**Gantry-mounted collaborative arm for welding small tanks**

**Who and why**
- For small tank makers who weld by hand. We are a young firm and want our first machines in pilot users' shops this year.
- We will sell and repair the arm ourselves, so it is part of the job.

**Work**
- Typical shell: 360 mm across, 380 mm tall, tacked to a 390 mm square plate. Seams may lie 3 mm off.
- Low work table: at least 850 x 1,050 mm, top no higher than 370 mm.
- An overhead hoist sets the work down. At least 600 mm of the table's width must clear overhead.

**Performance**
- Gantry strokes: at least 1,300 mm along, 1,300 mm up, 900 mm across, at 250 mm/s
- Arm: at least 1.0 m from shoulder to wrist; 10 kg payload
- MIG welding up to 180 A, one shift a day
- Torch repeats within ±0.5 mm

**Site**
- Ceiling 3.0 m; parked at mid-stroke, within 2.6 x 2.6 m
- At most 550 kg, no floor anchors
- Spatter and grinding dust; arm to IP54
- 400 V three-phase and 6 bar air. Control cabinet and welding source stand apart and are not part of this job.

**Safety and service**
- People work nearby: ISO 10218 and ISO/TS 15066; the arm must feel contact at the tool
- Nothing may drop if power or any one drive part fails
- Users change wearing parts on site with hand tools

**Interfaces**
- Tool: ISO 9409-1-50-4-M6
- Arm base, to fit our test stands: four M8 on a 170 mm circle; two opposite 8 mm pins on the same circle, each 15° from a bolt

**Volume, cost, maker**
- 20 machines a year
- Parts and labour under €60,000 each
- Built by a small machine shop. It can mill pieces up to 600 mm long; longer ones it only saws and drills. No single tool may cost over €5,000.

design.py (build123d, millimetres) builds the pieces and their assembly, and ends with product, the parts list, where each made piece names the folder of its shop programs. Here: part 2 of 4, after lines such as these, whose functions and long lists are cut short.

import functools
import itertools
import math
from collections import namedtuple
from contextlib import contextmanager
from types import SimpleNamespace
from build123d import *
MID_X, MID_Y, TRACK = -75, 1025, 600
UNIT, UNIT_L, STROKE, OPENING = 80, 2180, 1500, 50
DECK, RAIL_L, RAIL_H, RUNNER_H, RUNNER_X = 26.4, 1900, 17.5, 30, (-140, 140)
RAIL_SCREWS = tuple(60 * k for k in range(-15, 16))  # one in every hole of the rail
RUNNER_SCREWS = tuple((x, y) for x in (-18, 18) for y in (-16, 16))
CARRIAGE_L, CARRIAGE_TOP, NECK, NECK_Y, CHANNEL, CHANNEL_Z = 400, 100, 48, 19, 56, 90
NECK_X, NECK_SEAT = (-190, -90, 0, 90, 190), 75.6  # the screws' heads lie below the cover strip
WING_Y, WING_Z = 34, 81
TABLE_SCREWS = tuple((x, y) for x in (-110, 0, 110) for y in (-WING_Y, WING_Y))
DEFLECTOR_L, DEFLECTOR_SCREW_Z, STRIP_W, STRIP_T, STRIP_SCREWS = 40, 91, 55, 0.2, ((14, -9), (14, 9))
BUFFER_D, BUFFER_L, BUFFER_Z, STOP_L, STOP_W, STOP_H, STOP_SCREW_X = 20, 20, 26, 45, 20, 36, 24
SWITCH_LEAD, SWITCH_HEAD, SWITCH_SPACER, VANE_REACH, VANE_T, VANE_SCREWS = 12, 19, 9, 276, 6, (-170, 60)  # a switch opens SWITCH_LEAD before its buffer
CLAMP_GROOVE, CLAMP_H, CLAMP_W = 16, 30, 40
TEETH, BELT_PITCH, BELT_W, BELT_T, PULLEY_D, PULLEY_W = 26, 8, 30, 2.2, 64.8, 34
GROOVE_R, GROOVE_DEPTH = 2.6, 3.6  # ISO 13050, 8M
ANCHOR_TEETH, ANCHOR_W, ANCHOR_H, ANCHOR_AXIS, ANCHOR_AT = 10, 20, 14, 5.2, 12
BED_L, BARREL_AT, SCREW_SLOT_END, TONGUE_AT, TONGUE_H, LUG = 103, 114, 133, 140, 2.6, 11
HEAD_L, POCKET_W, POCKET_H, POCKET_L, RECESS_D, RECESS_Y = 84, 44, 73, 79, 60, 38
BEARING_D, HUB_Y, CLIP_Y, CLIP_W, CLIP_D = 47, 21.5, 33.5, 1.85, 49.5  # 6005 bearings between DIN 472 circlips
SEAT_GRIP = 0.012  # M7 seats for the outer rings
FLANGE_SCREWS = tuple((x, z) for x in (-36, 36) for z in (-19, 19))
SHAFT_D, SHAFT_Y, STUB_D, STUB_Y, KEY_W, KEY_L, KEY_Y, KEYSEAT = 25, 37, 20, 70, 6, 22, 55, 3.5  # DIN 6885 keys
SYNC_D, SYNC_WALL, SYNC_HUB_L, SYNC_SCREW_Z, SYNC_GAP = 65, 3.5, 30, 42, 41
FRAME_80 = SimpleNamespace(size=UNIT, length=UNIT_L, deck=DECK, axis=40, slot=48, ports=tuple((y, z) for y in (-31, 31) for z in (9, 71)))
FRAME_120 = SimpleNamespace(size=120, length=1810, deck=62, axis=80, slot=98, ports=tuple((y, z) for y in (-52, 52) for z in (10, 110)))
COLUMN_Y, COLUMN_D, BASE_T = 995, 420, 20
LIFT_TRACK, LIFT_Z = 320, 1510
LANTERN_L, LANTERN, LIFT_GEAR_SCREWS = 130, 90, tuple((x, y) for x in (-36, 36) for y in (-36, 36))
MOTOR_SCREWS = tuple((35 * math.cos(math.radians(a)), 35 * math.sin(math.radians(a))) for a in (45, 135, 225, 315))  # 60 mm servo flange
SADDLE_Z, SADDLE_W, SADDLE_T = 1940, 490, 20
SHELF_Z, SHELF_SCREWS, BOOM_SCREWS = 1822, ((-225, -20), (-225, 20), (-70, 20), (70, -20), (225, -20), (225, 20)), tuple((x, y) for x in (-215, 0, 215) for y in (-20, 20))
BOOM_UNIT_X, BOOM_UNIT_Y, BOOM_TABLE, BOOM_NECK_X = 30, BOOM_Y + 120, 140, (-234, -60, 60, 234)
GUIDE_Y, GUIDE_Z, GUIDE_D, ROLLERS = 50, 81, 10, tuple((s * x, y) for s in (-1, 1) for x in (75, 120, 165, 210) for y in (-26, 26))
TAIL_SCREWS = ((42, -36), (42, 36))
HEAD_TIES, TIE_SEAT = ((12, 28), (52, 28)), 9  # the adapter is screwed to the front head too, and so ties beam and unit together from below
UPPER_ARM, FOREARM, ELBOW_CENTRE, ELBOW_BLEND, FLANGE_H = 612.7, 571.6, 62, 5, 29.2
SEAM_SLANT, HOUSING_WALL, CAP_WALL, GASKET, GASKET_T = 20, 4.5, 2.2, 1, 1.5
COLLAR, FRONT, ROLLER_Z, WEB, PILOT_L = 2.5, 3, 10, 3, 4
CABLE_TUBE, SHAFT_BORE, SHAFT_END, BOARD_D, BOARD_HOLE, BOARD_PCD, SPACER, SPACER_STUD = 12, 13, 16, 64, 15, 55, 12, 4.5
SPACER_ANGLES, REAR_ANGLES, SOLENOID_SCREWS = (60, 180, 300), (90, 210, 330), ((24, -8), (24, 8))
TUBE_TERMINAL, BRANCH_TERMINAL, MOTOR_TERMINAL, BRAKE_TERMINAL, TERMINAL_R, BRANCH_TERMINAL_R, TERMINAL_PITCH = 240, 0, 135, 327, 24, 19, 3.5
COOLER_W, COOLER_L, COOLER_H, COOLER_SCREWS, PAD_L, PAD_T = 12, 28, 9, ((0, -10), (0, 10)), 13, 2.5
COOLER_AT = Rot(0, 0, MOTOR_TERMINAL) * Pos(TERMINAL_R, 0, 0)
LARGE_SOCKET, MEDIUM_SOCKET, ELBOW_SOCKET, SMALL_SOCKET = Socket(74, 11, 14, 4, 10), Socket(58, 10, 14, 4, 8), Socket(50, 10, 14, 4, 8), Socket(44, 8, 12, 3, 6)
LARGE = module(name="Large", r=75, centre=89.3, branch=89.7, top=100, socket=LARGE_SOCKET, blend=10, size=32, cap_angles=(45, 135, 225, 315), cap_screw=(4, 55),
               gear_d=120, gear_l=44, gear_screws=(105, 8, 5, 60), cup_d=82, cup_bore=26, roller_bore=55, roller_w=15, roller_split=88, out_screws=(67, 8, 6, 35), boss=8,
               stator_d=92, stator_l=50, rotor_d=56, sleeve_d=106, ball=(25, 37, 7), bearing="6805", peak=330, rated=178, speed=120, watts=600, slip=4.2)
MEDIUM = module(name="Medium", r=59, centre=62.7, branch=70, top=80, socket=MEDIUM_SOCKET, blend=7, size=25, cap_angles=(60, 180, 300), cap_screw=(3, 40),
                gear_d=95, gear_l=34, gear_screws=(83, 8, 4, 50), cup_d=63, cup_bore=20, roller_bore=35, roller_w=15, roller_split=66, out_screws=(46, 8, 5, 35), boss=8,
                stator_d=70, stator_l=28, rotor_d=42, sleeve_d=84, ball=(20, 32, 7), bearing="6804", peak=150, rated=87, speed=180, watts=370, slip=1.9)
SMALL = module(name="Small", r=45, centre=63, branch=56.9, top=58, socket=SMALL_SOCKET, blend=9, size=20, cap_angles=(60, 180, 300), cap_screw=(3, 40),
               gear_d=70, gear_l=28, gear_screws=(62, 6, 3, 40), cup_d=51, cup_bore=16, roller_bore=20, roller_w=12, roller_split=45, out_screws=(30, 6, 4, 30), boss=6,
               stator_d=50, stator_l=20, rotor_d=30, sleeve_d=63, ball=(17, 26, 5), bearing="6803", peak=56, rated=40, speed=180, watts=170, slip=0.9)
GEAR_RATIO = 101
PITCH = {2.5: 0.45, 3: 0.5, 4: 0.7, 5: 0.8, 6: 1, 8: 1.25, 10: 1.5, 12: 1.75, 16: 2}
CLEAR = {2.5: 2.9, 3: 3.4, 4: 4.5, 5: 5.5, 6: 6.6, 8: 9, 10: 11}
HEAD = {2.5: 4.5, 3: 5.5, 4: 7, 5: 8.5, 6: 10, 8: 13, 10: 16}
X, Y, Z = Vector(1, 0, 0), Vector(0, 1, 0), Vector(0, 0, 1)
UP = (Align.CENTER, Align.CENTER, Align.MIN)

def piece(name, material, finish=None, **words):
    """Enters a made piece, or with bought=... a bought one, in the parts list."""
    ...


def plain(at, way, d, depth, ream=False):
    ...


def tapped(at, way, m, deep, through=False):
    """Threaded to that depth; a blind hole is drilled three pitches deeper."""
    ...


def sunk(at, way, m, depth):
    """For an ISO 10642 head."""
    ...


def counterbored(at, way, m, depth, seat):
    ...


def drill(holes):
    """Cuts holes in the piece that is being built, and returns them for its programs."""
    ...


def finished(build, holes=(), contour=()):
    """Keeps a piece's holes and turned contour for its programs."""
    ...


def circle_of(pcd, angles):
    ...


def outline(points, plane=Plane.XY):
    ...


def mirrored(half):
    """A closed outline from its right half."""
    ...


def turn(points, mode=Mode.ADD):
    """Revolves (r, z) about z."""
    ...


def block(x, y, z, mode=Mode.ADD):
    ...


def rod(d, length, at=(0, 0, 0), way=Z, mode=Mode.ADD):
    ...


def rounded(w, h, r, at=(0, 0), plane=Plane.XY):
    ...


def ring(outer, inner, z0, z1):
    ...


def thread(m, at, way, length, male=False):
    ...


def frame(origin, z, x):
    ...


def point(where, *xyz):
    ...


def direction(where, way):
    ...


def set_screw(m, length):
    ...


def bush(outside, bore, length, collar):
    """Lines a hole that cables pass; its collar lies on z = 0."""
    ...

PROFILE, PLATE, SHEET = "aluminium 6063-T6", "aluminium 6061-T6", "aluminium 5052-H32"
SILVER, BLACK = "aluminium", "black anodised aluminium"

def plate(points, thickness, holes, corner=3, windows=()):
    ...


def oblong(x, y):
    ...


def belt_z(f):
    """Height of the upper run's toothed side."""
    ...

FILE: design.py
@piece("Guide shaft", "hardened shaft steel", "steel")
def make_guide_shaft():
    with BuildPart() as p:
        Cylinder(GUIDE_D / 2, FRAME_120.length, align=UP)
    return finished(p)


GUIDE = "ball rail guide size 20, 1900 long, with two runners"


def rail_section(play):
    return mirrored([(10 + play, 0), (10 + play, 7), (7.5 + play, 9.5), (7.5 + play, 12), (10 + play, 14.5), (10 + play, RAIL_H + play, 1.5)])


@piece("Rail", "steel", bought=GUIDE, grams=4200)
def make_rail():
    with BuildPart() as p:
        extrude(outline(rail_section(0), Plane.YZ), amount=RAIL_L / 2, both=True)
        drill([counterbored((x, 0, RAIL_H), -Z, 5, RAIL_H, 8.5) for x in RAIL_SCREWS])
    return p.part


@piece("Runner", "steel", bought=GUIDE, grams=320, threads=[thread(5, (x, y, RUNNER_H), -Z, 7) for x, y in RUNNER_SCREWS])
def make_runner():
    with BuildPart() as p:
        block((-25, 25), (-22, 22), (4.6, RUNNER_H))
        block((-38.5, 38.5), (-21, 21), (4.6, RUNNER_H - 1))
        extrude(outline(rail_section(0.02), Plane.YZ), amount=40, both=True, mode=Mode.SUBTRACT)
        drill([tapped((x, y, RUNNER_H), -Z, 5, 7) for x, y in RUNNER_SCREWS])
    return p.part


def slide_top(f):
    """The belt's teeth pass just over it."""
    return belt_z(f) - GROOVE_DEPTH


def bed_z(f):
    return belt_z(f) - ANCHOR_H


# seat: the height at which it lies on its runners or studs, and reliefs: between which places
BALL_SLIDE = SimpleNamespace(f=FRAME_80, length=CARRIAGE_L, width=NECK, seat=DECK + RUNNER_H, reliefs=[(x - 40, x + 40) for x in RUNNER_X])
ROLLER_SLIDE = SimpleNamespace(f=FRAME_120, length=SADDLE_W, width=80, seat=GUIDE_Z + 11.4, reliefs=[(-233, -52), (52, 233)])
NECK_SCREWS, BOOM_NECK_SCREWS = ([(x, y) for x in row for y in (-NECK_Y, NECK_Y)] for row in (NECK_X, BOOM_NECK_X))
BED_W, BED_R, BARREL_HOLE, SCREW_SLOT, TONGUE_W = ANCHOR_W + 0.2, 4.5, 10.2, 6, BELT_W + 0.9


def slide(s, holes):
    """Its tongue locates the carriage. The anchors' beds are open at the ends, so that a belt is changed with the carriage in place."""
    half, top, floor = s.length / 2, slide_top(s.f), Plane.XY.offset(bed_z(s.f))
    with BuildPart() as p:
        block((-half, half), (-s.width / 2, s.width / 2), (s.seat - LUG, top))
        block((TONGUE_AT - half, half - TONGUE_AT), (-TONGUE_W / 2, TONGUE_W / 2), (top, top + TONGUE_H))
        for x in s.reliefs:
            block(x, (-s.width, s.width), (s.seat - LUG, s.seat), Mode.SUBTRACT)
        with BuildSketch(floor):
            with GridLocations(s.length, 0, 2, 1):
                RectangleRounded(2 * BED_L, BED_W, BED_R)
                SlotOverall(2 * SCREW_SLOT_END, SCREW_SLOT)
            with GridLocations(s.length - 2 * BARREL_AT, 0, 2, 1):
                Circle(BARREL_HOLE / 2)
        extrude(amount=ANCHOR_H, mode=Mode.SUBTRACT)
        drill(holes)
    return finished(p, holes)


@piece("Slide", PLATE, SILVER)
def make_slide():
    top = slide_top(FRAME_80)
    return slide(BALL_SLIDE, [counterbored((r + x, y, top), -Z, 5, top - BALL_SLIDE.seat, 5.5) for r in RUNNER_X for x, y in RUNNER_SCREWS] + [tapped((x, y, top), -Z, 4, 11) for x, y in NECK_SCREWS])


@piece("Roller slide", PLATE, SILVER)
def make_roller_slide():
    top = slide_top(FRAME_120)
    return slide(ROLLER_SLIDE, [tapped((x, y, top), -Z, 10, top - ROLLER_SLIDE.seat, through=True) for x, y in ROLLERS] + [tapped((x, y, top), -Z, 5, 12) for x, y in BOOM_NECK_SCREWS])


ANCHOR_L = ANCHOR_TEETH * BELT_PITCH


@piece("Belt anchor", PLATE, SILVER)
def make_belt_anchor():
    """The carriage above keeps the belt's teeth in its grooves."""
    with BuildPart() as p:
        block((-ANCHOR_L / 2, ANCHOR_L / 2), (-ANCHOR_W / 2, ANCHOR_W / 2), (0, ANCHOR_H))
        with BuildSketch(Plane.XY.offset(ANCHOR_H)):
            with GridLocations(BELT_PITCH, 0, ANCHOR_TEETH, 1):
                Rectangle(2 * GROOVE_R, BELT_W)
        extrude(amount=-GROOVE_DEPTH, mode=Mode.SUBTRACT)
        holes = drill([plain((s * ANCHOR_L / 2, 0, ANCHOR_AXIS), X * -s, CLEAR[5], ANCHOR_L / 2 + 1) for s in (-1, 1)])
    return finished(p, holes)


@piece("Anchor spacer", "steel", "zinc steel", bought="spacer sleeve 10 x 5.3 x 11")
def make_anchor_spacer():
    return ring(10, 5.3, 0, BED_L - ANCHOR_AT - ANCHOR_L)


@piece("Barrel nut", "steel", "zinc steel", bought="barrel nut M5, 10 x 10", threads=[thread(5, (5, 0, ANCHOR_AXIS), -X, 10)])
def make_barrel_nut():
    with BuildPart() as p:
        rod(10, 10)
        rod(5, 12, (-6, 0, ANCHOR_AXIS), X, Mode.SUBTRACT)
    return p.part


def neck(f):
    """Right half of a carriage's underside: the belt's groove, the neck and the wing."""
    z = slide_top(f)
    return [(BELT_W / 2 + 0.5, belt_z(f) + BELT_T + 0.2), (BELT_W / 2 + 0.5, z), (NECK / 2, z), (NECK / 2, f.size + 1), (f.size / 2, f.size + 1)]


@piece("Carriage", PLATE, SILVER)
def make_carriage():
    with BuildPart() as p:
        extrude(outline(mirrored([*neck(FRAME_80), (40, CARRIAGE_TOP), (CHANNEL / 2, CARRIAGE_TOP), (CHANNEL / 2, CHANNEL_Z)]), Plane.YZ), amount=CARRIAGE_L / 2, both=True)
        holes = [counterbored((x, y, CHANNEL_Z), -Z, 4, CHANNEL_Z - slide_top(FRAME_80), CHANNEL_Z - NECK_SEAT) for x, y in NECK_SCREWS] + [tapped((x, y, CARRIAGE_TOP), -Z, 6, 12) for x, y in TABLE_SCREWS]
        holes = drill(holes + [tapped((s * CARRIAGE_L / 2, y, DEFLECTOR_SCREW_Z), X * -s, 4, 10) for s in (-1, 1) for y in (-WING_Y, WING_Y)])
    return finished(p, holes)


@piece("Boom carriage", PLATE, SILVER)
def make_boom_carriage():
    with BuildPart() as p:
        extrude(outline(mirrored([*neck(FRAME_120), (60, BOOM_TABLE)]), Plane.YZ), amount=SADDLE_W / 2, both=True)
        holes = drill([counterbored((x, y, BOOM_TABLE), -Z, 5, BOOM_TABLE - slide_top(FRAME_120), 7) for x, y in BOOM_NECK_SCREWS] + [tapped((x, y, BOOM_TABLE), -Z, 8, 19) for x, y in BOOM_SCREWS])
    return finished(p, holes)


DEFLECTOR_H, HOOD_L, HOOD_Z = 18, 36, 92


@piece("Deflector", "acetal (POM)", "black plastic")
def make_deflector():
    """Its lip lays the strip back onto the magnets."""
    with BuildPart() as p:
        block((0, DEFLECTOR_L), (-40, 40), (WING_Z, WING_Z + DEFLECTOR_H))
        extrude(rounded(2 * HOOD_L, CHANNEL + 1, 3.5, plane=Plane.XY.offset(WING_Z)), amount=HOOD_Z - WING_Z, mode=Mode.SUBTRACT)
        holes = drill([counterbored((DEFLECTOR_L, y, DEFLECTOR_SCREW_Z), -X, 4, DEFLECTOR_L, 7) for y in (-WING_Y, WING_Y)])
    return finished(p, holes)


def cover_strip(carriage):
    """As it lies, lifted through the carriage."""
    end, half = UNIT_L / 2 + 24, CARRIAGE_L / 2
    line = [(-end, UNIT), (carriage - half - 31, UNIT), (carriage - half, CHANNEL_Z), (carriage + half, CHANNEL_Z), (carriage + half + 31, UNIT), (end, UNIT)]
    with BuildPart() as p:
        extrude(outline(line + [(x, z + STRIP_T) for x, z in reversed(line)], Plane.XZ), amount=STRIP_W / 2, both=True)
        for x, y in STRIP_SCREWS:
            for s in (-1, 1):
                rod(CLEAR[3], 2, (s * (UNIT_L / 2 + x), y, UNIT - 1), mode=Mode.SUBTRACT)
    return p.part


STRIP = {"bought": "stainless cover strip 55 x 0.2, black, cut from the roll", "flexible": True}


@piece("Floor strip", "stainless spring steel 301", "blackened steel", **STRIP)
def make_floor_strip():
    return cover_strip(COLUMN_Y - MID_Y)


@piece("Lift strip", "stainless spring steel 301", "blackened steel", **STRIP)
def make_lift_strip():
    return cover_strip(SADDLE_Z - LIFT_Z)


@piece("Magnetic tape", "rubber", "black rubber", bought="self-adhesive magnetic tape 3 x 2")
def make_magnetic_tape():
    with BuildPart() as p:
        block((-UNIT_L / 2, UNIT_L / 2), (OPENING / 2, OPENING / 2 + 3), (UNIT - 2, UNIT))
    return p.part


@piece("Strip clamp", "stainless steel 304", "#d9c52a paint")
def make_strip_clamp():
    return plate(oblong((2, 28), (-29, 29)), 2, [plain((x, y, 2), -Z, CLEAR[3], 2) for x, y in STRIP_SCREWS], corner=2)


@piece("Stop block", PLATE, SILVER)
def make_stop_block():
    """Backs a buffer at the end of a stroke."""
    with BuildPart() as p:
        block((0, STOP_L), (-STOP_W / 2, STOP_W / 2), (0, STOP_H))
        holes = drill([counterbored((STOP_SCREW_X, 0, STOP_H), -Z, 8, STOP_H, 9), tapped((0, 0, BUFFER_Z), X, 6, 10)])
    return finished(p, holes)


@piece("Buffer", "rubber", "black rubber", bought="rubber buffer 20 x 20 with stud M6 x 8", threads=[thread(6, (0, 0, 0), -Z, 8, male=True)])
def make_buffer():
    with BuildPart() as p:
        turn([(0, -8), (3, -8, 0.6), (3, 0), (BUFFER_D / 2, 0), (BUFFER_D / 2, BUFFER_L, 1), (0, BUFFER_L)])
    return p.part


def belt(f):
    """Cut from the roll, shorter than the way round by the gap between its two anchors; drawn as a closed loop without teeth."""
    with BuildPart() as p:
        with BuildSketch(Plane.XZ):
            with Locations((0, f.axis)):
                SlotCenterToCenter(f.length + HEAD_L, PULLEY_D + 2 * BELT_T)
                SlotCenterToCenter(f.length + HEAD_L, PULLEY_D, mode=Mode.SUBTRACT)
        extrude(amount=BELT_W / 2, both=True)
    return p.part


@piece("Belt", "rubber", "black rubber", bought="toothed belt 8M-30, steel cord, open-ended, 4520 long", grams=700)
def make_belt():
    return belt(FRAME_80)


@piece("Boom belt", "rubber", "#8b8d8e rubber", bought="toothed belt 8M-30, steel cord, open-ended, 3688 long", grams=590)
def make_boom_belt():
    return belt(FRAME_120)


def head(f, top_holes):
    """x = 0 lies on the profile's end."""
    half, centre = f.size / 2, Vector(HEAD_L / 2, 0, f.axis)
    with BuildPart() as p:
        extrude(rounded(HEAD_L, f.size, 3, (HEAD_L / 2, half), Plane.XZ), amount=half, both=True)
        extrude(rounded(POCKET_W, POCKET_H, 10.5, (0, f.axis), Plane.YZ), amount=POCKET_L, mode=Mode.SUBTRACT)
        rod(BEARING_D - SEAT_GRIP, f.size, centre - Y * half, Y, Mode.SUBTRACT)
        for way in (Y, -Y):
            rod(CLIP_D, CLIP_W, centre + way * CLIP_Y, way, Mode.SUBTRACT)
            rod(RECESS_D, half, centre + way * RECESS_Y, way, Mode.SUBTRACT)
        holes = [counterbored((HEAD_L, y, z), -X, 6, HEAD_L, 14) for y, z in f.ports]
        holes = drill(holes + [tapped(centre + (x, s * half, z), Y * -s, 5, 12) for s in (-1, 1) for x, z in FLANGE_SCREWS] + top_holes)
    return finished(p, holes)


@piece("Head", PLATE, BLACK)
def make_head():
    return head(FRAME_80, [tapped((x, y, UNIT), -Z, 3, 3.5, through=True) for x, y in STRIP_SCREWS])


@piece("Boom head", PLATE, SILVER)
def make_boom_head():
    return head(FRAME_120, [tapped((x, y, 120), -Z, m, 11) for spots, m in ((TAIL_SCREWS, 5), (HEAD_TIES, 6)) for x, y in spots])


HUB_D = 31


@piece("Pulley", PROFILE, SILVER)
def make_pulley():
    with BuildPart() as p:
        half = [(SHAFT_D / 2, HUB_Y, 0.5), (HUB_D / 2, HUB_Y), (HUB_D / 2, PULLEY_W / 2), (PULLEY_D / 2, PULLEY_W / 2)]
        contour = turn(half + [(q[0], -q[1], *q[2:]) for q in reversed(half)])
        with BuildSketch():
            with PolarLocations(PULLEY_D / 2 - GROOVE_DEPTH + 2 * GROOVE_R, TEETH, start_angle=180 / TEETH):
                SlotOverall(4 * GROOVE_R, 2 * GROOVE_R)
        extrude(amount=PULLEY_W, both=True, mode=Mode.SUBTRACT)
    return finished(p, contour=contour)


def keyseat(z):
    with BuildSketch(Plane.YZ.offset(STUB_D / 2 - KEYSEAT)) as seat:
        with Locations((0, z)):
            SlotOverall(KEY_L, KEY_W, rotation=90)
    return seat.sketch


def pulley_shaft(stubs):
    """Ground: 0.06 tight in the pulley, k5 in the bearings, and a keyed k6 stub on each side named."""
    def end(s):
        middle = [(SHAFT_D / 2 + 0.03, s * (HUB_Y - 1)), (SHAFT_D / 2 + 0.004, s * HUB_Y), (SHAFT_D / 2 + 0.004, s * SHAFT_Y, 0.8)]
        return middle + ([(STUB_D / 2 + 0.007, s * SHAFT_Y), (STUB_D / 2 + 0.007, s * STUB_Y, 0.8), (0, s * STUB_Y)] if s in stubs else [(0, s * SHAFT_Y)])
    with BuildPart() as p:
        contour = turn(end(-1)[::-1] + end(1))
        for s in stubs:
            extrude(keyseat(s * KEY_Y), amount=5, mode=Mode.SUBTRACT)
    return finished(p, contour=contour)


@piece("Idler shaft", "steel C45", "steel")
def make_idler_shaft():
    return pulley_shaft(())


@piece("Drive shaft", "steel C45", "steel")
def make_drive_shaft():
    return pulley_shaft((1,))


@piece("Through shaft", "steel C45", "steel")
def make_through_shaft():
    return pulley_shaft((1, -1))


@piece("Key", "steel", bought="parallel key DIN 6885 A 6 x 6 x 22")
def make_key():
    with BuildPart() as p:
        extrude(keyseat(0), amount=KEY_W)
    return p.part


KEYWAY_R = STUB_D / 2 + 2.8


def keyed_bore(z0, z1):
    rod(STUB_D, z1 - z0, (0, 0, z0), mode=Mode.SUBTRACT)
    block((0, KEYWAY_R), (-KEY_W / 2, KEY_W / 2), (z0, z1), Mode.SUBTRACT)


def ball_ring(sizes, inner):
    bore, outside, width = sizes
    split = bore + (outside - bore) * 0.32
    seat, race = (bore / 2, split / 2) if inner else (outside / 2, split / 2 + 0.05)
    with BuildPart() as p:
        turn([(seat, 0, 0.3), (seat, width, 0.3), (race, width), (race, 0)])
    return p.part


@piece("Pulley bearing inner", "steel", bought="BEARING 6005")
def make_pulley_bearing_inner():
    return ball_ring((SHAFT_D, BEARING_D, 12), True)


@piece("Pulley bearing outer", "steel", bought="BEARING 6005")
def make_pulley_bearing_outer():
    return ball_ring((SHAFT_D, BEARING_D, 12), False)


@piece("Circlip", "spring steel", "blackened steel", bought="circlip DIN 472 47 x 1.75", flexible=True)
def make_circlip():
    with BuildPart() as p:
        with BuildSketch():
            Circle(CLIP_D / 2)
            Circle(21, mode=Mode.SUBTRACT)
            with Locations((23, 0)):
                Rectangle(10, 9, mode=Mode.SUBTRACT)
        extrude(amount=1.75)
    return p.part


def radial(r, z, angles):
    """Places on a cylinder, each with the way in."""
    return [(Vector(x, y, z), Vector(-x, -y).normalized()) for x, y in circle_of(2 * r, angles)]


SYNC_SCREWS = radial(SYNC_D / 2 - 0.2, SYNC_SCREW_Z, (90, 270))


@piece("Coupling hub", PLATE, BLACK)
def make_coupling_hub():
    spigot = SYNC_D / 2 - SYNC_WALL - 0.1
    with BuildPart() as p:
        contour = turn([(STUB_D / 2, 0, 0.5), (38, 0, 2), (38, SYNC_HUB_L, 2), (spigot, SYNC_HUB_L), (spigot, SYNC_HUB_L + 24, 1), (20, SYNC_HUB_L + 24), (20, SYNC_HUB_L), (STUB_D / 2, SYNC_HUB_L)])
        block((0, KEYWAY_R), (-KEY_W / 2, KEY_W / 2), (0, SYNC_HUB_L), Mode.SUBTRACT)
        holes = [plain((38, 0, SYNC_HUB_L / 2), -X, CLEAR[5], 12), tapped((26, 0, SYNC_HUB_L / 2), -X, 5, 26 - KEYWAY_R, through=True)]
        holes = drill(holes + [tapped(at + way * (SYNC_WALL - 0.1), way, 5, spigot - 20, through=True) for at, way in SYNC_SCREWS])
    return finished(p, holes, contour)


@piece("Hub set screw", "steel", "blackened steel", bought="ISO4026 M5x12")
def make_hub_set_screw():
    return set_screw(5, 12)


def tube(d, wall, length, screws, m):
    """With the same countersunk holes at both ends."""
    with BuildPart() as p:
        with BuildSketch():
            Circle(d / 2)
            Circle(d / 2 - wall, mode=Mode.SUBTRACT)
        extrude(amount=length)
        holes = drill([sunk((at.X, at.Y, z), way, m, wall + 1) for at, way in screws for z in (at.Z, length - at.Z)])
    return finished(p, holes)


def sync_tube(track):
    return tube(SYNC_D, SYNC_WALL, track - 2 * (SYNC_GAP + SYNC_HUB_L), [(at - Z * SYNC_HUB_L, way) for at, way in SYNC_SCREWS], 5)


@piece("Floor coupling tube", PLATE, SILVER)
def make_floor_coupling_tube():
    return sync_tube(TRACK)


@piece("Lift coupling tube", PLATE, SILVER)
def make_lift_coupling_tube():
    return sync_tube(LIFT_TRACK)


def clamp_block():
    """y = 0 lies at the unit's side. It stands on a heel, so that its screws draw the nose down into the unit's groove."""
    with BuildPart() as p:
        extrude(outline([(0.3, 0.5), (CLAMP_W - 8, 0.5), (CLAMP_W - 8, 0), (CLAMP_W, 0), (CLAMP_W, CLAMP_H, 2), (0.3, CLAMP_H), (0.3, CLAMP_GROOVE + 5), (-3.5, CLAMP_GROOVE + 5), (-3.5, CLAMP_GROOVE), (0.3, CLAMP_GROOVE)], Plane.YZ), amount=39, both=True)
        holes = drill([sunk((x, CLAMP_W / 2 - 4, CLAMP_H), -Z, 8, CLAMP_H) for x in (-20, 20)])
    return finished(p, holes)


@piece("Clamp block", PROFILE, BLACK)
def make_clamp_block():
    return clamp_block()


@piece("Floor clamp block", PROFILE, SILVER)
def make_floor_clamp_block():
    return clamp_block()


@piece("Limit switch", "PBT-GF30", "black plastic", bought="inductive limit switch 24 V, PNP, normally closed, 3 mm on aluminium", grams=60)
def make_limit_switch():
    """z stands off the unit's side, y points to the carriage, which passes 1 mm under the head, or its vane 2 mm."""
    with BuildPart() as p:
        extrude(rounded(58, 34, 3, (0, 5)), amount=18)
        extrude(rounded(18, 30, 2, (-SWITCH_HEAD, 25), Plane.XY.offset(1)), amount=15)
        rod(14, 22, (28, 4, 9), X)
        drill([counterbored((0, 0, 18), -Z, 4, 18, 7)])
    return p.part


ROLLER = "track roller 42 x 19 for a 10 mm shaft, on an eccentric bush that its stud M10 locks"


@piece("Roller stud", "steel", bought=ROLLER, threads=[thread(10, (0, 0, ROLLER_SLIDE.seat - GUIDE_Z), Z, 16, male=True)])
def make_roller_stud():
    seat = ROLLER_SLIDE.seat - GUIDE_Z
    with BuildPart() as p:
        turn([(0, -15), (11, -15, 1), (11, -9.6), (9, -9.6), (9, 9.6), (11, 9.6), (11, seat), (5, seat), (5, seat + 16, 0.8), (0, seat + 16)])
        with BuildSketch(Plane.XY.offset(-15)):
            RegularPolygon(4, 6, major_radius=False)
        extrude(amount=5, mode=Mode.SUBTRACT)
    return p.part


@piece("Roller", "steel", bought=ROLLER)
def make_roller():
    """Set on the bench, in an offcut of the profile, to bear on the shaft with 0.03 of preload."""
    with BuildPart() as p:
        turn([(9.01, -9.5), (21, -9.5, 0.5), (21, 9.5, 0.5), (9.01, 9.5)])
        Torus(GUIDE_Y - ROLLERS[1][1] + 0.03, GUIDE_D / 2, mode=Mode.SUBTRACT)
    return p.part


# ---------------------------------------------------------------- gantry drives: z points away from the head, or from the motor's flange

MOTOR, BRAKED_MOTOR = "servo motor 60 mm, 230 V 600 W, 1.9 Nm, 3000 rpm, multi-turn encoder", "servo motor 60 mm, 230 V 600 W, 1.9 Nm, 3000 rpm, multi-turn encoder, holding brake 2 Nm"


def servo(length):
    with BuildPart() as p:
        extrude(rounded(60, 60, 4), amount=9)
        extrude(outline(mirrored([(30, -30, 16.5), (30, 30, 16.5)]), Plane.XY.offset(9)), amount=length - 45)
        extrude(outline(mirrored([(29, -29, 15), (29, 29, 15)]), Plane.XY.offset(length - 36)), amount=36)
        rod(50, 3, way=-Z)
        block((-13, 13), (28, 50), (length - 50, length - 14))
        rod(20, 26, (0, 41, length - 50), -Z)
        rod(14.1, 23, (0, 0, -3), mode=Mode.SUBTRACT)
        rod(30.6, 70, (0, 0, 20), mode=Mode.SUBTRACT)
        drill([plain((x, y, 0), Z, CLEAR[4], 9) for x, y in MOTOR_SCREWS])
    return p.part


def servo_rotor():
    with BuildPart() as p:
        turn([(0, -30), (7, -30, 0.5), (7, 20.1), (15, 20.1), (15, 89.9), (0, 89.9)])
    return p.part


@piece("Servo", "aluminium", "#2a2b2d paint", bought=MOTOR, grams=1350)
def make_servo():
    return servo(150)


@piece("Servo rotor", "steel", bought=MOTOR, grams=430)
def make_servo_rotor():
    return servo_rotor()


@piece("Braked servo", "aluminium", "#18191b paint", bought=BRAKED_MOTOR, grams=1900)
def make_braked_servo():
    return servo(200)


@piece("Braked servo rotor", "steel", bought=BRAKED_MOTOR, grams=430)
def make_braked_servo_rotor():
    return servo_rotor()


FLOOR_GEAR, LIFT_GEAR, BOOM_GEAR = "planetary gearbox 10:1, 40 Nm, hollow output 20", "planetary gearbox 40:1, 110 Nm, output 20", "right-angle planetary gearbox 10:1, 40 Nm, hollow output 20"
FLOOR_GEAR_L, LIFT_GEAR_L, BOOM_GEAR_H, BOOM_GEAR_Z = 104, 160, 125, 32


def motor_threads(where):
    return [thread(4, point(where, x, y, 0), direction(where, -Z), 10) for x, y in MOTOR_SCREWS]


def motor_seat(where, depth):
    """The pilot, the room for the sun shaft and the four threads."""
    rod(50, 3.5, where.position, direction(where, -Z), Mode.SUBTRACT)
    rod(26.2, depth, where.position, direction(where, -Z), Mode.SUBTRACT)
    drill([tapped(point(where, x, y, 0), direction(where, -Z), 4, 10) for x, y in MOTOR_SCREWS])


def sun(length):
    """Clamps on the motor's shaft; z = 0 is the motor's flange."""
    with BuildPart() as p:
        turn([(0, -length), (13, -length), (13, -5), (7, -5), (7, -30.5), (0, -30.5)])
    return p.part


def hollow_output(start, end):
    with BuildPart() as p:
        rod(34, end - start, (0, 0, start))
        keyed_bore(start, start + 31.5)
    return p.part


@piece("Floor gear", "aluminium", bought=FLOOR_GEAR, grams=1100, threads=motor_threads(Pos(0, 0, FLOOR_GEAR_L)))
def make_floor_gear():
    with BuildPart() as p:
        extrude(rounded(HEAD_L, UNIT, 4), amount=20)
        rod(RECESS_D, 1.5, way=-Z)
        rod(62, FLOOR_GEAR_L)
        extrude(rounded(62.5, 62.5, 5, plane=Plane.XY.offset(FLOOR_GEAR_L)), amount=-26)
        rod(34.1, 52.1, (0, 0, -1.5), mode=Mode.SUBTRACT)
        motor_seat(Pos(0, 0, FLOOR_GEAR_L), FLOOR_GEAR_L - 50)
        drill([plain((x, y, 0), Z, CLEAR[5], 20) for x, y in FLANGE_SCREWS])
    return p.part


@piece("Floor gear output", "steel", bought=FLOOR_GEAR)
def make_floor_gear_output():
    return hollow_output(0.5, 50.5)


@piece("Floor gear sun", "steel", bought=FLOOR_GEAR)
def make_floor_gear_sun():
    return sun(FLOOR_GEAR_L - 51)


@piece("Lift gear", "steel", "#9b9a92 paint", bought=LIFT_GEAR, grams=2500, threads=motor_threads(Pos(0, 0, LIFT_GEAR_L)))
def make_lift_gear():
    with BuildPart() as p:
        extrude(rounded(LANTERN, LANTERN, 5), amount=12)
        turn([(0, -3), (RECESS_D / 2, -3), (RECESS_D / 2, 0), (40, 0), (40, 62), (42, 64), (42, 108), (38, 112), (38, 135), (0, 135)])
        extrude(rounded(61, 61, 5, plane=Plane.XY.offset(LIFT_GEAR_L)), amount=-26)
        rod(34.1, 103.1, (0, 0, -3), mode=Mode.SUBTRACT)
        motor_seat(Pos(0, 0, LIFT_GEAR_L), LIFT_GEAR_L - 100)
        drill([plain((x, y, 0), Z, CLEAR[6], 12) for x, y in LIFT_GEAR_SCREWS])
    return p.part


@piece("Lift gear output", "steel", bought=LIFT_GEAR)
def make_lift_gear_output():
    with BuildPart() as p:
        turn([(0, -50), (STUB_D / 2, -50, 0.8), (STUB_D / 2, -3), (17, -3), (17, 100), (0, 100)])
        extrude(keyseat(-35), amount=KEY_W)
    return p.part


@piece("Lift gear sun", "steel", bought=LIFT_GEAR)
def make_lift_gear_sun():
    return sun(LIFT_GEAR_L - 100.5)


BOOM_MOTOR = frame((0, BOOM_GEAR_H, BOOM_GEAR_Z), Y, Z)


@piece("Boom gear", "aluminium", "#55585c paint", bought=BOOM_GEAR, grams=1900, threads=motor_threads(BOOM_MOTOR))
def make_boom_gear():
    """Behind the boom's tail."""
    with BuildPart() as p:
        extrude(rounded(HEAD_L, HEAD_L, 6), amount=2 * BOOM_GEAR_Z - 1)
        rod(RECESS_D, 1.5, way=-Z)
        rod(58, BOOM_GEAR_H - 40, (0, 40, BOOM_GEAR_Z), Y)
        block((-31, 31), (BOOM_GEAR_H - 26, BOOM_GEAR_H), (BOOM_GEAR_Z - 31, BOOM_GEAR_Z + 31))
        rod(34.1, 56.1, (0, 0, -1.5), mode=Mode.SUBTRACT)
        motor_seat(BOOM_MOTOR, BOOM_GEAR_H - 10)
        drill([counterbored((x, y, 2 * BOOM_GEAR_Z - 1), -Z, 5, 63, 33) for x, y in FLANGE_SCREWS])
    return p.part


@piece("Boom gear output", "steel", bought=BOOM_GEAR)
def make_boom_gear_output():
    return hollow_output(-19.5, 54.5)


@piece("Boom gear sun", "steel", bought=BOOM_GEAR)
def make_boom_gear_sun():
    return sun(BOOM_GEAR_H - 17.5)


LANTERN_WALL, LANTERN_BACK = 16, 12


@piece("Lantern", PLATE, SILVER)
def make_lantern():
    """Carries the lift's gear on the head, open round the coupling."""
    with BuildPart() as p:
        block((-LANTERN / 2, LANTERN / 2), (-LANTERN / 2, LANTERN / 2), (0, LANTERN_L))
        block((-LANTERN, LANTERN), (LANTERN_BACK - LANTERN / 2, LANTERN), (LANTERN_WALL, LANTERN_L - LANTERN_WALL), Mode.SUBTRACT)
        rod(RECESS_D, LANTERN_L, mode=Mode.SUBTRACT)
        holes = [plain((x, y, 0), Z, CLEAR[5], LANTERN_WALL) for x, y in FLANGE_SCREWS] + [plain((x, y, LANTERN_L), -Z, 10, LANTERN_WALL) for x, y in FLANGE_SCREWS]
        holes = drill(holes + [tapped((x, y, LANTERN_L), -Z, 6, 11) for x, y in LIFT_GEAR_SCREWS])
    return finished(p, holes)


@piece("Lift coupling", "aluminium", bought="metal bellows coupling 80 Nm, 120 Nm peak, keyed clamp hubs 20", grams=480)
def make_lift_coupling():
    bellows = [q for z in range(36, 76, 8) for q in ((22, z), (26, z + 2), (26, z + 4), (22, z + 6))]
    with BuildPart() as p:
        turn([(0, 1), (27, 1, 1), (27, 34), *bellows, (27, 76), (27, 109, 1), (0, 109)])
        keyed_bore(1, 30)
        keyed_bore(80, 109)
    return p.part


# ---------------------------------------------------------------- arm: sockets, housings and caps

SOCKET_WALL, BAND_GROOVE, BAND_REACH, BAND_T, SEAM_LAND, CAST_R = 5.5, 1, 12, 2, 5.5, 3
O_GROOVE = (1.6, 3.6, 1.12)  # from the spigot's tip, and its depth, for a 1.5 mm O-ring
POST_SEAT = 1.5  # the cap's posts stand on spot faces in the ribs, which set the gasket's squeeze
CASTING, GREY, BLUE = "aluminium A356", "#6f6c68 paint", "#a4c6d4 paint"


def socket_screws(s):
    """z = 0 is the socket's mouth, and it lies below."""
    return radial(s.r - BAND_GROOVE - 0.2, -s.band / 2 - 0.2, s.count)


def socket_holes(s, where=Location()):
    return [sunk(point(where, *at), direction(where, way), s.m, SOCKET_WALL) for at, way in socket_screws(s)]


def socket_cuts(s):
    """The bore and the band's groove, as (r, z) outlines."""
    bore, floor = s.r - SOCKET_WALL, s.r - BAND_GROOVE
    return [[(0, 1), (bore + 0.5, 1), (bore + 0.5, 0), (bore, -0.5), (bore, -s.spigot - 1), (0, -s.spigot - 1)], [(floor, 1), (floor + BAND_REACH, 1), (floor + BAND_REACH, -s.band), (floor, -s.band)]]


def spigot(s):
    """(r, z) from inside the spigot round its tip and through the O-ring's groove up to the collar."""
    r, tip = s.r - SOCKET_WALL - 0.03, -s.spigot
    near, far, deep = O_GROOVE
    groove = [(r, tip + near), (r - deep, tip + near), (r - deep, tip + far), (r, tip + far)]
    return [(spigot_bore(s), tip), (r, tip, 0.6), *groove, (r, 0)]


def spigot_bore(s):
    return s.r - SOCKET_WALL - 3 * s.m + 1


def socket_screw_l(s):
    return 2 * s.m + 2


def spigot_threads(s):
    """Blind, so that no hole passes the O-ring by."""
    wall = SOCKET_WALL - BAND_GROOVE - 0.2
    return [tapped(at + way * wall, way, s.m, socket_screw_l(s) - wall + 1.5 * PITCH[s.m]) for at, way in socket_screws(s)]


def branch_frame(centre, length):
    return frame((length, 0, centre), X, -Z)


def seam(j, centre=None):
    """The slanted plane on which the cap sits."""
    slant = math.radians(SEAM_SLANT)
    return Plane((0, 0, j.seam_z - j.centre + (centre or j.centre)), x_dir=(math.cos(slant), 0, math.sin(slant)), z_dir=(-math.sin(slant), 0, math.cos(slant)))


@functools.cache
def tee(r, centre, branch_r, blend):
    """Barrel and branch, blended, and longer than any housing at all three ends."""
    with BuildPart() as p:
        with Locations((0, 0, -60)):
            Cylinder(r, centre + r + 150, align=UP, rotation=(0, 0, 180))
        with BuildSketch(Plane.YZ):
            with Locations((0, centre)):
                Circle(branch_r)
        extrude(amount=r + 90)
        fillet([e for e in p.edges() if e.geom_type not in (GeomType.CIRCLE, GeomType.LINE)], blend)
    return p.part


def lugs(j, inner):
    """Plan of the ribs that take the cap's screws."""
    with BuildSketch() as plan:
        for angle in j.cap_angles:
            with Locations(Rot(0, 0, angle) * Pos((inner + j.r) / 2, 0)):
                Rectangle(j.r - inner, 2 * j.cap_screw[0] + 3)
        Circle(j.r - HOUSING_WALL + 0.6, mode=Mode.INTERSECT)
    return plan.sketch


def lug_z(j):
    return j.sleeve_z - 1


def post_z(j):
    return lug_z(j) - POST_SEAT


def post_seat_d(j):
    return 2 * j.cap_screw[0] + 1.5


def cap_threads(j, shift=0):
    return [tapped((x, y, post_z(j) + shift), -Z, j.cap_screw[0], 9) for x, y in circle_of(j.cap_pcd, j.cap_angles)]

def face_post_seats(j, shift=0):
    for hole in cap_threads(j, shift):
        rod(post_seat_d(j), POST_SEAT, hole.at, mode=Mode.SUBTRACT)


def motor_floor(j):
    return j.wall_z + 3 * j.gear_screws[2] + 2


def gear_case(j, stock=0, front=FRONT):
    """What stands inside the shell: the ring round the gear, the motor's sleeve and the cap's ribs."""
    with BuildPart() as p:
        turn([(0, front), (j.gear_d / 2 + 4.5, front), (j.gear_d / 2 + 4.5, motor_floor(j) - 1.2), (j.sleeve_d / 2, motor_floor(j) + 1), (j.sleeve_d / 2, j.sleeve_z + stock), (0, j.sleeve_z + stock)])
        fillet(p.edges().filter_by(GeomType.CIRCLE).sort_by(Axis.Z)[-2], CAST_R)
        extrude(Pos(0, 0, j.wall_z) * lugs(j, j.sleeve_d / 2 - 3), amount=lug_z(j) - j.wall_z)
    return p.part


def shell_room(j, centre, s, floor):
    """The cored room inside barrel and branch."""
    with BuildPart() as p:
        with Locations((0, 0, floor)):
            Cylinder(j.r - HOUSING_WALL, 2.5 * j.r, align=UP, rotation=(0, 0, 180))
        fillet(p.edges().sort_by(Axis.Z)[0], CAST_R)
        rod(2 * (s.r - SOCKET_WALL - 1.5), j.r + 60, (0, 0, centre), X)
    return p.part


def rim(j, inset):
    """The outline of the seam, that far inside the barrel."""
    return Ellipse((j.r - inset) / math.cos(math.radians(SEAM_SLANT)), j.r - inset, mode=Mode.PRIVATE)


def face_seam(j, centre):
    with BuildSketch(seam(j, centre)) as land:
        add(rim(j, -5))
        add(rim(j, SEAM_LAND), mode=Mode.SUBTRACT)
    extrude(land.sketch, amount=30, mode=Mode.SUBTRACT)


def shell(j, centre, s, front, room, blend):
    with BuildPart() as p:
        add(tee(j.r, centre, s.r, blend))
        split(bisect_by=Plane.XY.offset(front), keep=Keep.TOP)
        split(bisect_by=Plane.YZ.offset(j.branch), keep=Keep.BOTTOM)
        split(bisect_by=seam(j, centre), keep=Keep.BOTTOM)
        add(room, mode=Mode.SUBTRACT)
    return p.part


def cut_socket(s, where):
    for cut in socket_cuts(s):
        revolve(where * outline(cut, Plane.XZ), Axis(where.position, direction(where, Z)), mode=Mode.SUBTRACT)
    return socket_holes(s, where)


def housing_bores(j):
    """(r, z): the gear's bore from the front, the bearing's seat and the stator's bore from the rear."""
    gear, seat, stator = j.gear_d / 2, (j.ball[1] - SEAT_GRIP) / 2, j.stator_d / 2 + 0.03
    return [(0, FRONT - 1), (gear + 0.5, FRONT - 1), (gear + 0.5, FRONT), (gear, FRONT + 0.5), (gear, j.wall_z), (seat - 2, j.wall_z), (seat - 2, j.wall_z + 2), (seat, j.wall_z + 2),
            (seat, j.stator_z), (stator, j.stator_z), (stator, j.sleeve_z - 0.5), (stator + 0.5, j.sleeve_z), (0, j.sleeve_z)]


def housing(j):
    pcd, count, m, _ = j.gear_screws
    with BuildPart() as p:
        add(shell(j, j.centre, j.socket, FRONT, shell_room(j, j.centre, j.socket, motor_floor(j) - 1), j.blend))
        add(gear_case(j))
        face_seam(j, j.centre)
        face_post_seats(j)
        turn(housing_bores(j), Mode.SUBTRACT)
        holes = cut_socket(j.socket, branch_frame(j.centre, j.branch)) + cap_threads(j)
        holes += [tapped((x, y, j.wall_z), Z, m, 2 * m) for x, y in circle_of(pcd, count)] + [tapped((x, y, j.sleeve_z), -Z, 3, 7) for x, y in circle_of(j.rear_pcd, REAR_ANGLES)]
        drill(holes)
    return finished(p, holes)


@piece("Large housing", CASTING, GREY)
def make_large_housing():
    return housing(LARGE)


@piece("Medium housing", CASTING, GREY)
def make_medium_housing():
    return housing(MEDIUM)


@piece("Small housing", CASTING, GREY)
def make_small_housing():
    return housing(SMALL)


ELBOW_SHIFT, ELBOW_FLOOR, ELBOW_MOUTH = ELBOW_CENTRE - MEDIUM.centre, 20, frame((0, 0, 0), -Z, X)


def elbow_lugs():
    with BuildPart() as p:
        extrude(Pos(0, 0, lug_z(MEDIUM) + ELBOW_SHIFT) * lugs(MEDIUM, MEDIUM.cap_pcd / 2 - 4.5), amount=-40)
    return p.part


def elbow_room():
    with BuildPart() as p:
        add(shell_room(MEDIUM, ELBOW_CENTRE, ELBOW_SOCKET, ELBOW_FLOOR))
        rod(2 * (MEDIUM_SOCKET.r - SOCKET_WALL - 1.5), 2 * ELBOW_FLOOR, (0, 0, 1 - ELBOW_FLOOR))
    return p.part


@piece("Elbow", CASTING, GREY)
def make_elbow():
    """The forearm's empty tee, under the same cap as the joint beside it."""
    with BuildPart() as p:
        add(shell(MEDIUM, ELBOW_CENTRE, ELBOW_SOCKET, 0, elbow_room(), ELBOW_BLEND))
        add(elbow_lugs())
        face_seam(MEDIUM, ELBOW_CENTRE)
        face_post_seats(MEDIUM, ELBOW_SHIFT)
        holes = drill(cut_socket(MEDIUM_SOCKET, ELBOW_MOUTH) + cut_socket(ELBOW_SOCKET, branch_frame(ELBOW_CENTRE, MEDIUM.branch)) + cap_threads(MEDIUM, ELBOW_SHIFT))
    return finished(p, holes)


CAP_ROWS = ((0, 1), (0.15, 1), (0.35, 0.99), (0.55, 0.97), (0.72, 0.94), (0.86, 0.895), (0.95, 0.84), (1, 0.76))  # share of the height, share of the radius


def dome(j, wall):
    """Lofted from the slanted seam to the flat crown."""
    rim, top, rows = j.seam_z + GASKET / math.cos(math.radians(SEAM_SLANT)), j.centre + j.top - wall, []
    for rise, full in CAP_ROWS:
        slant, r = math.atan((1 - rise) * math.tan(math.radians(SEAM_SLANT))), (j.r + 0.6) * full - wall
        plane = Plane((0, 0, rim + rise * (top - rim)), x_dir=(math.cos(slant), 0, math.sin(slant)), z_dir=(-math.sin(slant), 0, math.cos(slant)))
        rows.append(Wire(Edge.make_ellipse(r / math.cos(slant), r, plane)))
    return Solid.make_loft(rows)


def cap_seat(j):
    m, length = j.cap_screw
    return post_z(j) + length - 2 * m


def cap(j):
    m, spots = j.cap_screw[0], circle_of(j.cap_pcd, j.cap_angles)
    with BuildPart() as posts:
        for x, y in spots:
            with Locations((x, y, 0)):
                with Locations((0, 0, post_z(j))):
                    Cylinder(m + 0.3, j.top + j.centre - post_z(j), align=UP)
                with Locations((0, 0, cap_seat(j) - 3)):
                    Cylinder(HEAD[m] / 2 + 1.9, 30, align=UP)
    with BuildPart() as room:
        add(dome(j, CAP_WALL))
        add(posts.part, mode=Mode.SUBTRACT)
    with BuildPart() as p:
        add(dome(j, 0))
        add(room.part, mode=Mode.SUBTRACT)
        for x, y in spots:
            rod(2 * m + 0.5, cap_seat(j) - post_z(j) - 1, (x, y, post_z(j)))
            rod(CLEAR[m], 80, (x, y, post_z(j)), mode=Mode.SUBTRACT)
            rod(HEAD[m] + 1, 30, (x, y, cap_seat(j)), mode=Mode.SUBTRACT)
    return finished(p)


@piece("Large cap", "PA12", BLUE)
def make_large_cap():
    return cap(LARGE)


@piece("Medium cap", "PA12", BLUE)
def make_medium_cap():
    return cap(MEDIUM)


@piece("Small cap", "PA12", BLUE)
def make_small_cap():
    return cap(SMALL)


def gasket(j):
    """Closed-cell EPDM foam, squeezed by a third between cap and seam."""
    with BuildPart() as p:
        with BuildSketch():
            add(rim(j, 0))
            add(rim(j, 3), mode=Mode.SUBTRACT)
        extrude(amount=GASKET_T)
    return finished(p)


@piece("Large gasket", "foam", "#8fb0bd rubber")
def make_large_gasket():
    return gasket(LARGE)


@piece("Medium gasket", "foam", "#8fb0bd rubber")
def make_medium_gasket():
    return gasket(MEDIUM)


@piece("Small gasket", "foam", "#8fb0bd rubber")
def make_small_gasket():
    return gasket(SMALL)


def band(s):
    return ring(2 * (s.r - BAND_GROOVE + BAND_T), 2 * (s.r - BAND_GROOVE), 0.1 - s.band, -0.1)


@piece("Large band", "rubber NBR", "black rubber")
def make_large_band():
    return band(LARGE_SOCKET)


@piece("Medium band", "rubber NBR", "black rubber")
def make_medium_band():
    return band(MEDIUM_SOCKET)


@piece("Elbow band", "rubber NBR", "black rubber")
def make_elbow_band():
    return band(ELBOW_SOCKET)


@piece("Small band", "rubber NBR", "black rubber")
def make_small_band():
    return band(SMALL_SOCKET)


BANDS = {LARGE_SOCKET: "Large band", MEDIUM_SOCKET: "Medium band", ELBOW_SOCKET: "Elbow band", SMALL_SOCKET: "Small band"}

# ---------------------------------------------------------------- arm: the inside of a joint


def seal_r(j):
    return j.gear_d / 2 - 5


def output_flange(j):
    """One pilot centres it in the roller bearing, and a second one centres the flexspline."""
    s, hub, (pcd, count, m, _) = j.socket, j.roller_split / 2 - 2, j.out_screws
    pilot, nose, bore = j.roller_bore / 2 - 0.01, j.cup_bore / 2 - 0.01, CABLE_TUBE / 2 + 0.02
    with BuildPart() as p:
        contour = turn([(bore, -WEB, 0.5), (spigot_bore(s), -WEB), *spigot(s), (j.r, 0), (j.r, COLLAR), (seal_r(j), COLLAR), (seal_r(j), ROLLER_Z - 1, 0.8),
              (hub, ROLLER_Z - 1), (hub, ROLLER_Z), (pilot, ROLLER_Z), (pilot, ROLLER_Z + PILOT_L, 0.5), (nose, ROLLER_Z + PILOT_L), (nose, j.gear_z + PILOT_L, 0.5), (bore, j.gear_z + PILOT_L, 0.5)])
        holes = drill(spigot_threads(s) + [plain((x, y, -WEB), Z, CLEAR[m], ROLLER_Z + WEB) for x, y in circle_of(pcd, count)])
    return finished(p, holes, contour)


@piece("Large output flange", PLATE, SILVER)
def make_large_output_flange():
    return output_flange(LARGE)


@piece("Medium output flange", PLATE, SILVER)
def make_medium_output_flange():
    return output_flange(MEDIUM)


@piece("Small output flange", PLATE, SILVER)
def make_small_output_flange():
    return output_flange(SMALL)


WAVE_W, STAR_T, STAR_GAP, RING_W, LEAD_HOLE = 10, 4, 0.5, 2.5, 5


def motor_shaft(j):
    """Ground seats for wave generator, bearings, tolerance ring and encoder ring; the front end is 0.04 tight in the wave generator."""
    end, seat, rotor, front, rear = SHAFT_END / 2 + 0.02, j.ball[0] / 2 + 0.003, j.ball[0] / 2 + 1.5, j.wall_z - 1, j.rear_z + 2
    tip = rear + STAR_T + STAR_GAP + RING_W
    with BuildPart() as p:
        contour = turn([(SHAFT_BORE / 2, front - WAVE_W), (end, front - WAVE_W, 0.4), (end, front), (seat, front), (seat, j.stator_z), (rotor, j.stator_z), (rotor, j.rear_z - 2 - j.ball[2]),
              (seat, j.rear_z - 2 - j.ball[2]), (seat, rear), (end, rear), (end, tip, 0.4), (SHAFT_BORE / 2, tip)])
    return finished(p, contour=contour)


@piece("Large motor shaft", "alloy steel 42CrMo4", "steel")
def make_large_motor_shaft():
    return motor_shaft(LARGE)


@piece("Medium motor shaft", "alloy steel 42CrMo4", "steel")
def make_medium_motor_shaft():
    return motor_shaft(MEDIUM)


@piece("Small motor shaft", "alloy steel 42CrMo4", "steel")
def make_small_motor_shaft():
    return motor_shaft(SMALL)


def rear_flange(j):
    seat, low = (j.ball[1] - SEAT_GRIP) / 2, j.rear_z - 2 - j.ball[2]
    with BuildPart() as p:
        contour = turn([(seat, low, 0.4), (j.stator_d / 2, low, 0.5), (j.stator_d / 2, j.sleeve_z), (j.sleeve_d / 2, j.sleeve_z), (j.sleeve_d / 2, j.rear_z, 0.4), (seat - 2, j.rear_z), (seat - 2, j.rear_z - 2), (seat, j.rear_z - 2)])
        holes = [plain((x, y, j.rear_z), -Z, CLEAR[3], 8) for x, y in circle_of(j.rear_pcd, REAR_ANGLES)] + [plain((x, y, j.rear_z), -Z, LEAD_HOLE, 10) for x, y in lead_hole(j)]
        holes += [tapped(point(COOLER_AT, x, y, j.rear_z), -Z, 3, j.rear_z - low, through=True) for x, y in COOLER_SCREWS if j is LARGE]
        holes = drill(holes + [tapped((x, y, j.rear_z), -Z, m, j.rear_z - low, through=True) for spots, m in ((circle_of(BOARD_PCD, SPACER_ANGLES), 3), (SOLENOID_SCREWS, 2.5)) for x, y in spots])
    return finished(p, holes, contour)


def lead_hole(j):
    return circle_of(j.stator_d - 8, (MOTOR_TERMINAL,))


@piece("Lead grommet", "silicone", "black rubber", bought="cable grommet 5 x 3.8 x 7")
def make_lead_grommet():
    return bush(LEAD_HOLE, 3.8, 7, 0.8)


@piece("Large rear flange", PLATE, SILVER)
def make_large_rear_flange():
    return rear_flange(LARGE)


@piece("Medium rear flange", PLATE, SILVER)
def make_medium_rear_flange():
    return rear_flange(MEDIUM)


@piece("Small rear flange", PLATE, SILVER)
def make_small_rear_flange():
    return rear_flange(SMALL)


BOARD_T, CABLE_TUBE_WALL = 2.4, 1
TUBE_END = SPACER + BOARD_T + 6.4


def cable_tube(j):
    return ring(CABLE_TUBE, CABLE_TUBE - 2 * CABLE_TUBE_WALL, -WEB, j.rear_z + TUBE_END)


@piece("Large cable tube", PLATE, SILVER)
def make_large_cable_tube():
    return cable_tube(LARGE)


@piece("Medium cable tube", PLATE, SILVER)
def make_medium_cable_tube():
    return cable_tube(MEDIUM)


@piece("Small cable tube", PLATE, SILVER)
def make_small_cable_tube():
    return cable_tube(SMALL)


STAR_R, STAR_ROOT, STAR_BORE = 17, 13, 18


@piece("Star wheel", "spring steel", "steel")
def make_star_wheel():
    """Sits on a tolerance ring, which holds the joint's load and slips when the brake's pin catches an arm at speed."""
    with BuildPart() as p:
        with BuildSketch():
            Circle(STAR_ROOT)
            with PolarLocations(STAR_R - 4, 6, start_angle=30):
                RectangleRounded(8, 4, 1)
        extrude(amount=STAR_T)
        holes = drill([plain((0, 0, STAR_T), -Z, STAR_BORE, STAR_T, ream=True)])
    return finished(p, holes)


def tolerance_ring():
    """Spring strip whose waves press on shaft and star wheel; drawn as a plain sleeve."""
    with BuildPart() as p:
        turn([(SHAFT_END / 2, 0), (STAR_BORE / 2 + 0.01, 0), (STAR_BORE / 2 + 0.01, STAR_T, 0.4), (SHAFT_END / 2, STAR_T)])
    return p.part


@piece("Drive board", "FR4", "green")
def make_drive_board():
    with BuildPart() as p:
        with BuildSketch():
            Circle(BOARD_D / 2)
            Circle(BOARD_HOLE / 2, mode=Mode.SUBTRACT)
            with Locations(*circle_of(BOARD_PCD, SPACER_ANGLES)):
                Circle(1.6, mode=Mode.SUBTRACT)
        extrude(amount=BOARD_T)
    return finished(p)


@piece("Cooling block", PLATE, SILVER)
def make_cooling_block():
    with BuildPart() as p:
        Box(COOLER_W, COOLER_L, COOLER_H, align=UP)
        holes = drill([sunk((x, y, COOLER_H), -Z, 3, COOLER_H) for x, y in COOLER_SCREWS])
    return finished(p, holes)


@piece("Thermal pad", "silicone", "#8f969c rubber", bought=f"soft thermal pad {COOLER_W} x {PAD_L} x {PAD_T}, 5 W/mK, insulating, self-adhesive")
def make_thermal_pad():
    """The six transistors squeeze it by a quarter."""
    with BuildPart() as p:
        Box(COOLER_W, PAD_L, PAD_T, align=UP)
    return p.part


@piece("Spacer", "brass", bought=f"hexagon spacer M3 x 12, male and female, stud {SPACER_STUD} long", threads=[thread(3, (0, 0, 0), -Z, SPACER_STUD, male=True), thread(3, (0, 0, SPACER), -Z, 7)])
def make_spacer():
    with BuildPart() as p:
        with BuildSketch():
            RegularPolygon(2.5, 6, major_radius=False)
        extrude(amount=SPACER)
        rod(3, SPACER_STUD, way=-Z)
        rod(3, 7, (0, 0, SPACER), -Z, Mode.SUBTRACT)
    return p.part


SOLENOID, BRAKE_PIN_Z = "brake solenoid 24 V 3 W with hardened, spring-loaded pin, 4 mm stroke", 2.3  # the pin passes under the encoder ring


@piece("Brake solenoid", "steel", "zinc steel", bought=SOLENOID, grams=8)
def make_brake_solenoid():
    with BuildPart() as p:
        block((19, 31), (-5, 5), (0, 9))
        block((21, 27), (-10.5, 10.5), (0, 1))
        rod(3.1, 11, (19, 0, BRAKE_PIN_Z), X, Mode.SUBTRACT)
        drill([plain((x, y, 1), -Z, CLEAR[2.5], 1) for x, y in SOLENOID_SCREWS])
    return p.part


@piece("Brake pin", "steel", bought=SOLENOID)
def make_brake_pin():
    """Drawn pulled back, as it is under power."""
    with BuildPart() as p:
        rod(3, 12.4, (STAR_R + 0.6, 0, BRAKE_PIN_Z), X)
    return p.part


CODE_R, CODE_LINES = 13.8, 512  # 150 lines an inch, for an AEDR-8300-1P reader


@piece("Motor encoder ring", "steel", bought=f"reflective code wheel 16 x 30 on a steel hub, {CODE_LINES} lines at R{CODE_R}")
def make_motor_encoder_ring():
    """Read by light, which the output ring's field does not disturb."""
    return ring(30, SHAFT_END + 0.08, 0, RING_W)


@piece("Output encoder ring", "steel", "blackened steel", bought="magnetic encoder ring 12 x 28, two poles, for an absolute angle")
def make_output_encoder_ring():
    return ring(28, CABLE_TUBE + 0.04, 0, 4)


def gear_screw_seat(j):
    """Leaves 1.6 diameters of thread in the housing."""
    return j.wall_z + round(1.6 * j.gear_screws[2]) - j.gear_screws[3]


def roller_outer(j):
    pcd, count, m, _ = j.gear_screws
    with BuildPart() as p:
        turn([(j.roller_split / 2 + 0.03, ROLLER_Z), (j.gear_d / 2 - 0.01, ROLLER_Z), (j.gear_d / 2 - 0.01, j.gear_z, 0.6), (j.roller_split / 2 + 0.03, j.gear_z)])
        drill([counterbored((x, y, ROLLER_Z), Z, m, j.roller_w, gear_screw_seat(j) - ROLLER_Z) for x, y in circle_of(pcd, count)])
    return p.part


def roller_inner(j):
    pcd, count, m, _ = j.out_screws
    with BuildPart() as p:
        turn([(j.roller_bore / 2, ROLLER_Z, 0.5), (j.roller_split / 2, ROLLER_Z), (j.roller_split / 2, j.gear_z), (j.roller_bore / 2, j.gear_z)])
        drill([plain((x, y, ROLLER_Z), Z, CLEAR[m], j.roller_w) for x, y in circle_of(pcd, count)])
    return p.part


def circular_spline(j):
    pcd, count, m, _ = j.gear_screws
    outer, skirt, teeth = j.gear_d / 2 - 0.01, j.cup_d / 2 + 1.5, j.wall_z - WAVE_W - 3
    with BuildPart() as p:
        turn([(skirt, j.gear_z), (outer, j.gear_z), (outer, j.wall_z, 0.6), (j.cup_d / 2 + 0.05, j.wall_z), (j.cup_d / 2 + 0.05, teeth), (skirt, teeth)])
        drill([plain((x, y, j.gear_z), Z, CLEAR[m], j.gear_l) for x, y in circle_of(pcd, count)])
    return p.part


def flexspline(j):
    pcd, count, m, _ = j.out_screws
    r, boss, hole = j.cup_d / 2, pcd / 2 + m, j.cup_bore / 2
    with BuildPart() as p:
        turn([(hole, j.gear_z), (boss, j.gear_z), (boss, j.gear_z + 1), (r, j.gear_z + 1, 0.5), (r, j.wall_z - 1), (r - 0.8, j.wall_z - 1), (r - 0.8, j.gear_z + 1.8), (boss, j.gear_z + 1.8), (boss, j.gear_z + j.boss), (hole, j.gear_z + j.boss)])
        for x, y in circle_of(pcd, count):
            rod(m, j.boss, (x, y, j.gear_z), mode=Mode.SUBTRACT)
    return p.part


def wave_generator(j):
    r, front, rear = j.cup_d / 2 - 0.85, j.wall_z - 1 - WAVE_W, j.wall_z - 1
    with BuildPart() as p:
        turn([(SHAFT_END / 2, front), (12, front), (12, front + 5), (r - 7, front + 5), (r - 7, front), (r, front, 0.5), (r, rear), (SHAFT_END / 2, rear)])
    return p.part


def stator(j):
    """Lamination stack with its potted end turns."""
    r, bore, top = j.stator_d / 2, j.rotor_d / 2 + 0.4, j.stator_z + j.stator_l
    with BuildPart() as p:
        turn([(bore + 1, j.stator_z), (r, j.stator_z, 0.6), (r, top - 4), (r - 1, top - 4), (r - 1, top, 1), (bore + 1, top), (bore + 1, top - 4), (bore, top - 4), (bore, j.stator_z + 4), (bore + 1, j.stator_z + 4)])
    return p.part


def o_ring(s):
    with BuildPart() as p:
        with Locations((0, 0, 2.6 - s.spigot)):
            Torus(s.r - SOCKET_WALL - 0.4, 0.75)
    return p.part


def enter_o_ring(name, s):
    O_RINGS[s] = f"{name} O-ring"
    piece(O_RINGS[s], "rubber NBR", "black rubber", bought=f"O-ring NBR {2 * (s.r - SOCKET_WALL - 1.15):.0f} x 1.5")(lambda: o_ring(s))


O_RINGS = {}
enter_o_ring("Elbow", ELBOW_SOCKET)


def enter_joint_parts(j, roller_grams, gear_grams, motor_grams):
    """The bought parts of one size of joint."""
    roller = f"crossed roller bearing {j.roller_bore} x {j.gear_d} x {j.roller_w} with mounting holes"
    gear = f"strain wave gear set size {j.size}, {GEAR_RATIO}:1"
    motor = f"frameless motor {j.stator_d} x {j.stator_l}, 48 V {j.watts} W"
    threads = [thread(j.out_screws[2], (x, y, j.gear_z), Z, j.boss) for x, y in circle_of(*j.out_screws[:2])]
    for name, make, material, words in (
            ("roller bearing outer", lambda: roller_outer(j), "steel", dict(bought=roller, grams=roller_grams[0])),
            ("roller bearing inner", lambda: roller_inner(j), "steel", dict(bought=roller, grams=roller_grams[1])),
            ("circular spline", lambda: circular_spline(j), "steel", dict(bought=gear, grams=gear_grams[0])),
            ("flexspline", lambda: flexspline(j), "steel", dict(bought=gear, grams=gear_grams[1], threads=threads)),
            ("wave generator", lambda: wave_generator(j), "steel", dict(bought=gear, grams=gear_grams[2])),
            ("stator", lambda: stator(j), "steel", dict(bought=motor, grams=motor_grams[0], finish="copper")),
            ("rotor", lambda: ring(j.rotor_d, j.ball[0] + 3.06, j.stator_z + 4, j.stator_z + j.stator_l - 4), "steel", dict(bought=motor, grams=motor_grams[1])),
            ("shaft bearing inner", lambda: ball_ring(j.ball, True), "steel", dict(bought=f"BEARING {j.bearing}")),
            ("shaft bearing outer", lambda: ball_ring(j.ball, False), "steel", dict(bought=f"BEARING {j.bearing}")),
            ("tolerance ring", tolerance_ring, "spring steel", dict(bought=f"tolerance ring {SHAFT_END} x {STAR_BORE} x {STAR_T}, slipping at {j.slip} Nm", finish="steel")),
            ("lip seal", lambda: ring(j.gear_d, 2 * seal_r(j), FRONT + 0.6, ROLLER_Z - 2), "rubber NBR", dict(bought=f"rotary shaft seal {2 * seal_r(j):g} x {j.gear_d} x 4.4", finish="black rubber"))):
        piece(f"{j.name} {name}", material, **words)(make)
    enter_o_ring(j.name, j.socket)


enter_joint_parts(LARGE, (560, 390), (1300, 290, 250), (1050, 430))
enter_joint_parts(MEDIUM, (390, 260), (620, 140, 150), (400, 140))
enter_joint_parts(SMALL, (190, 110), (260, 60, 90), (150, 35))
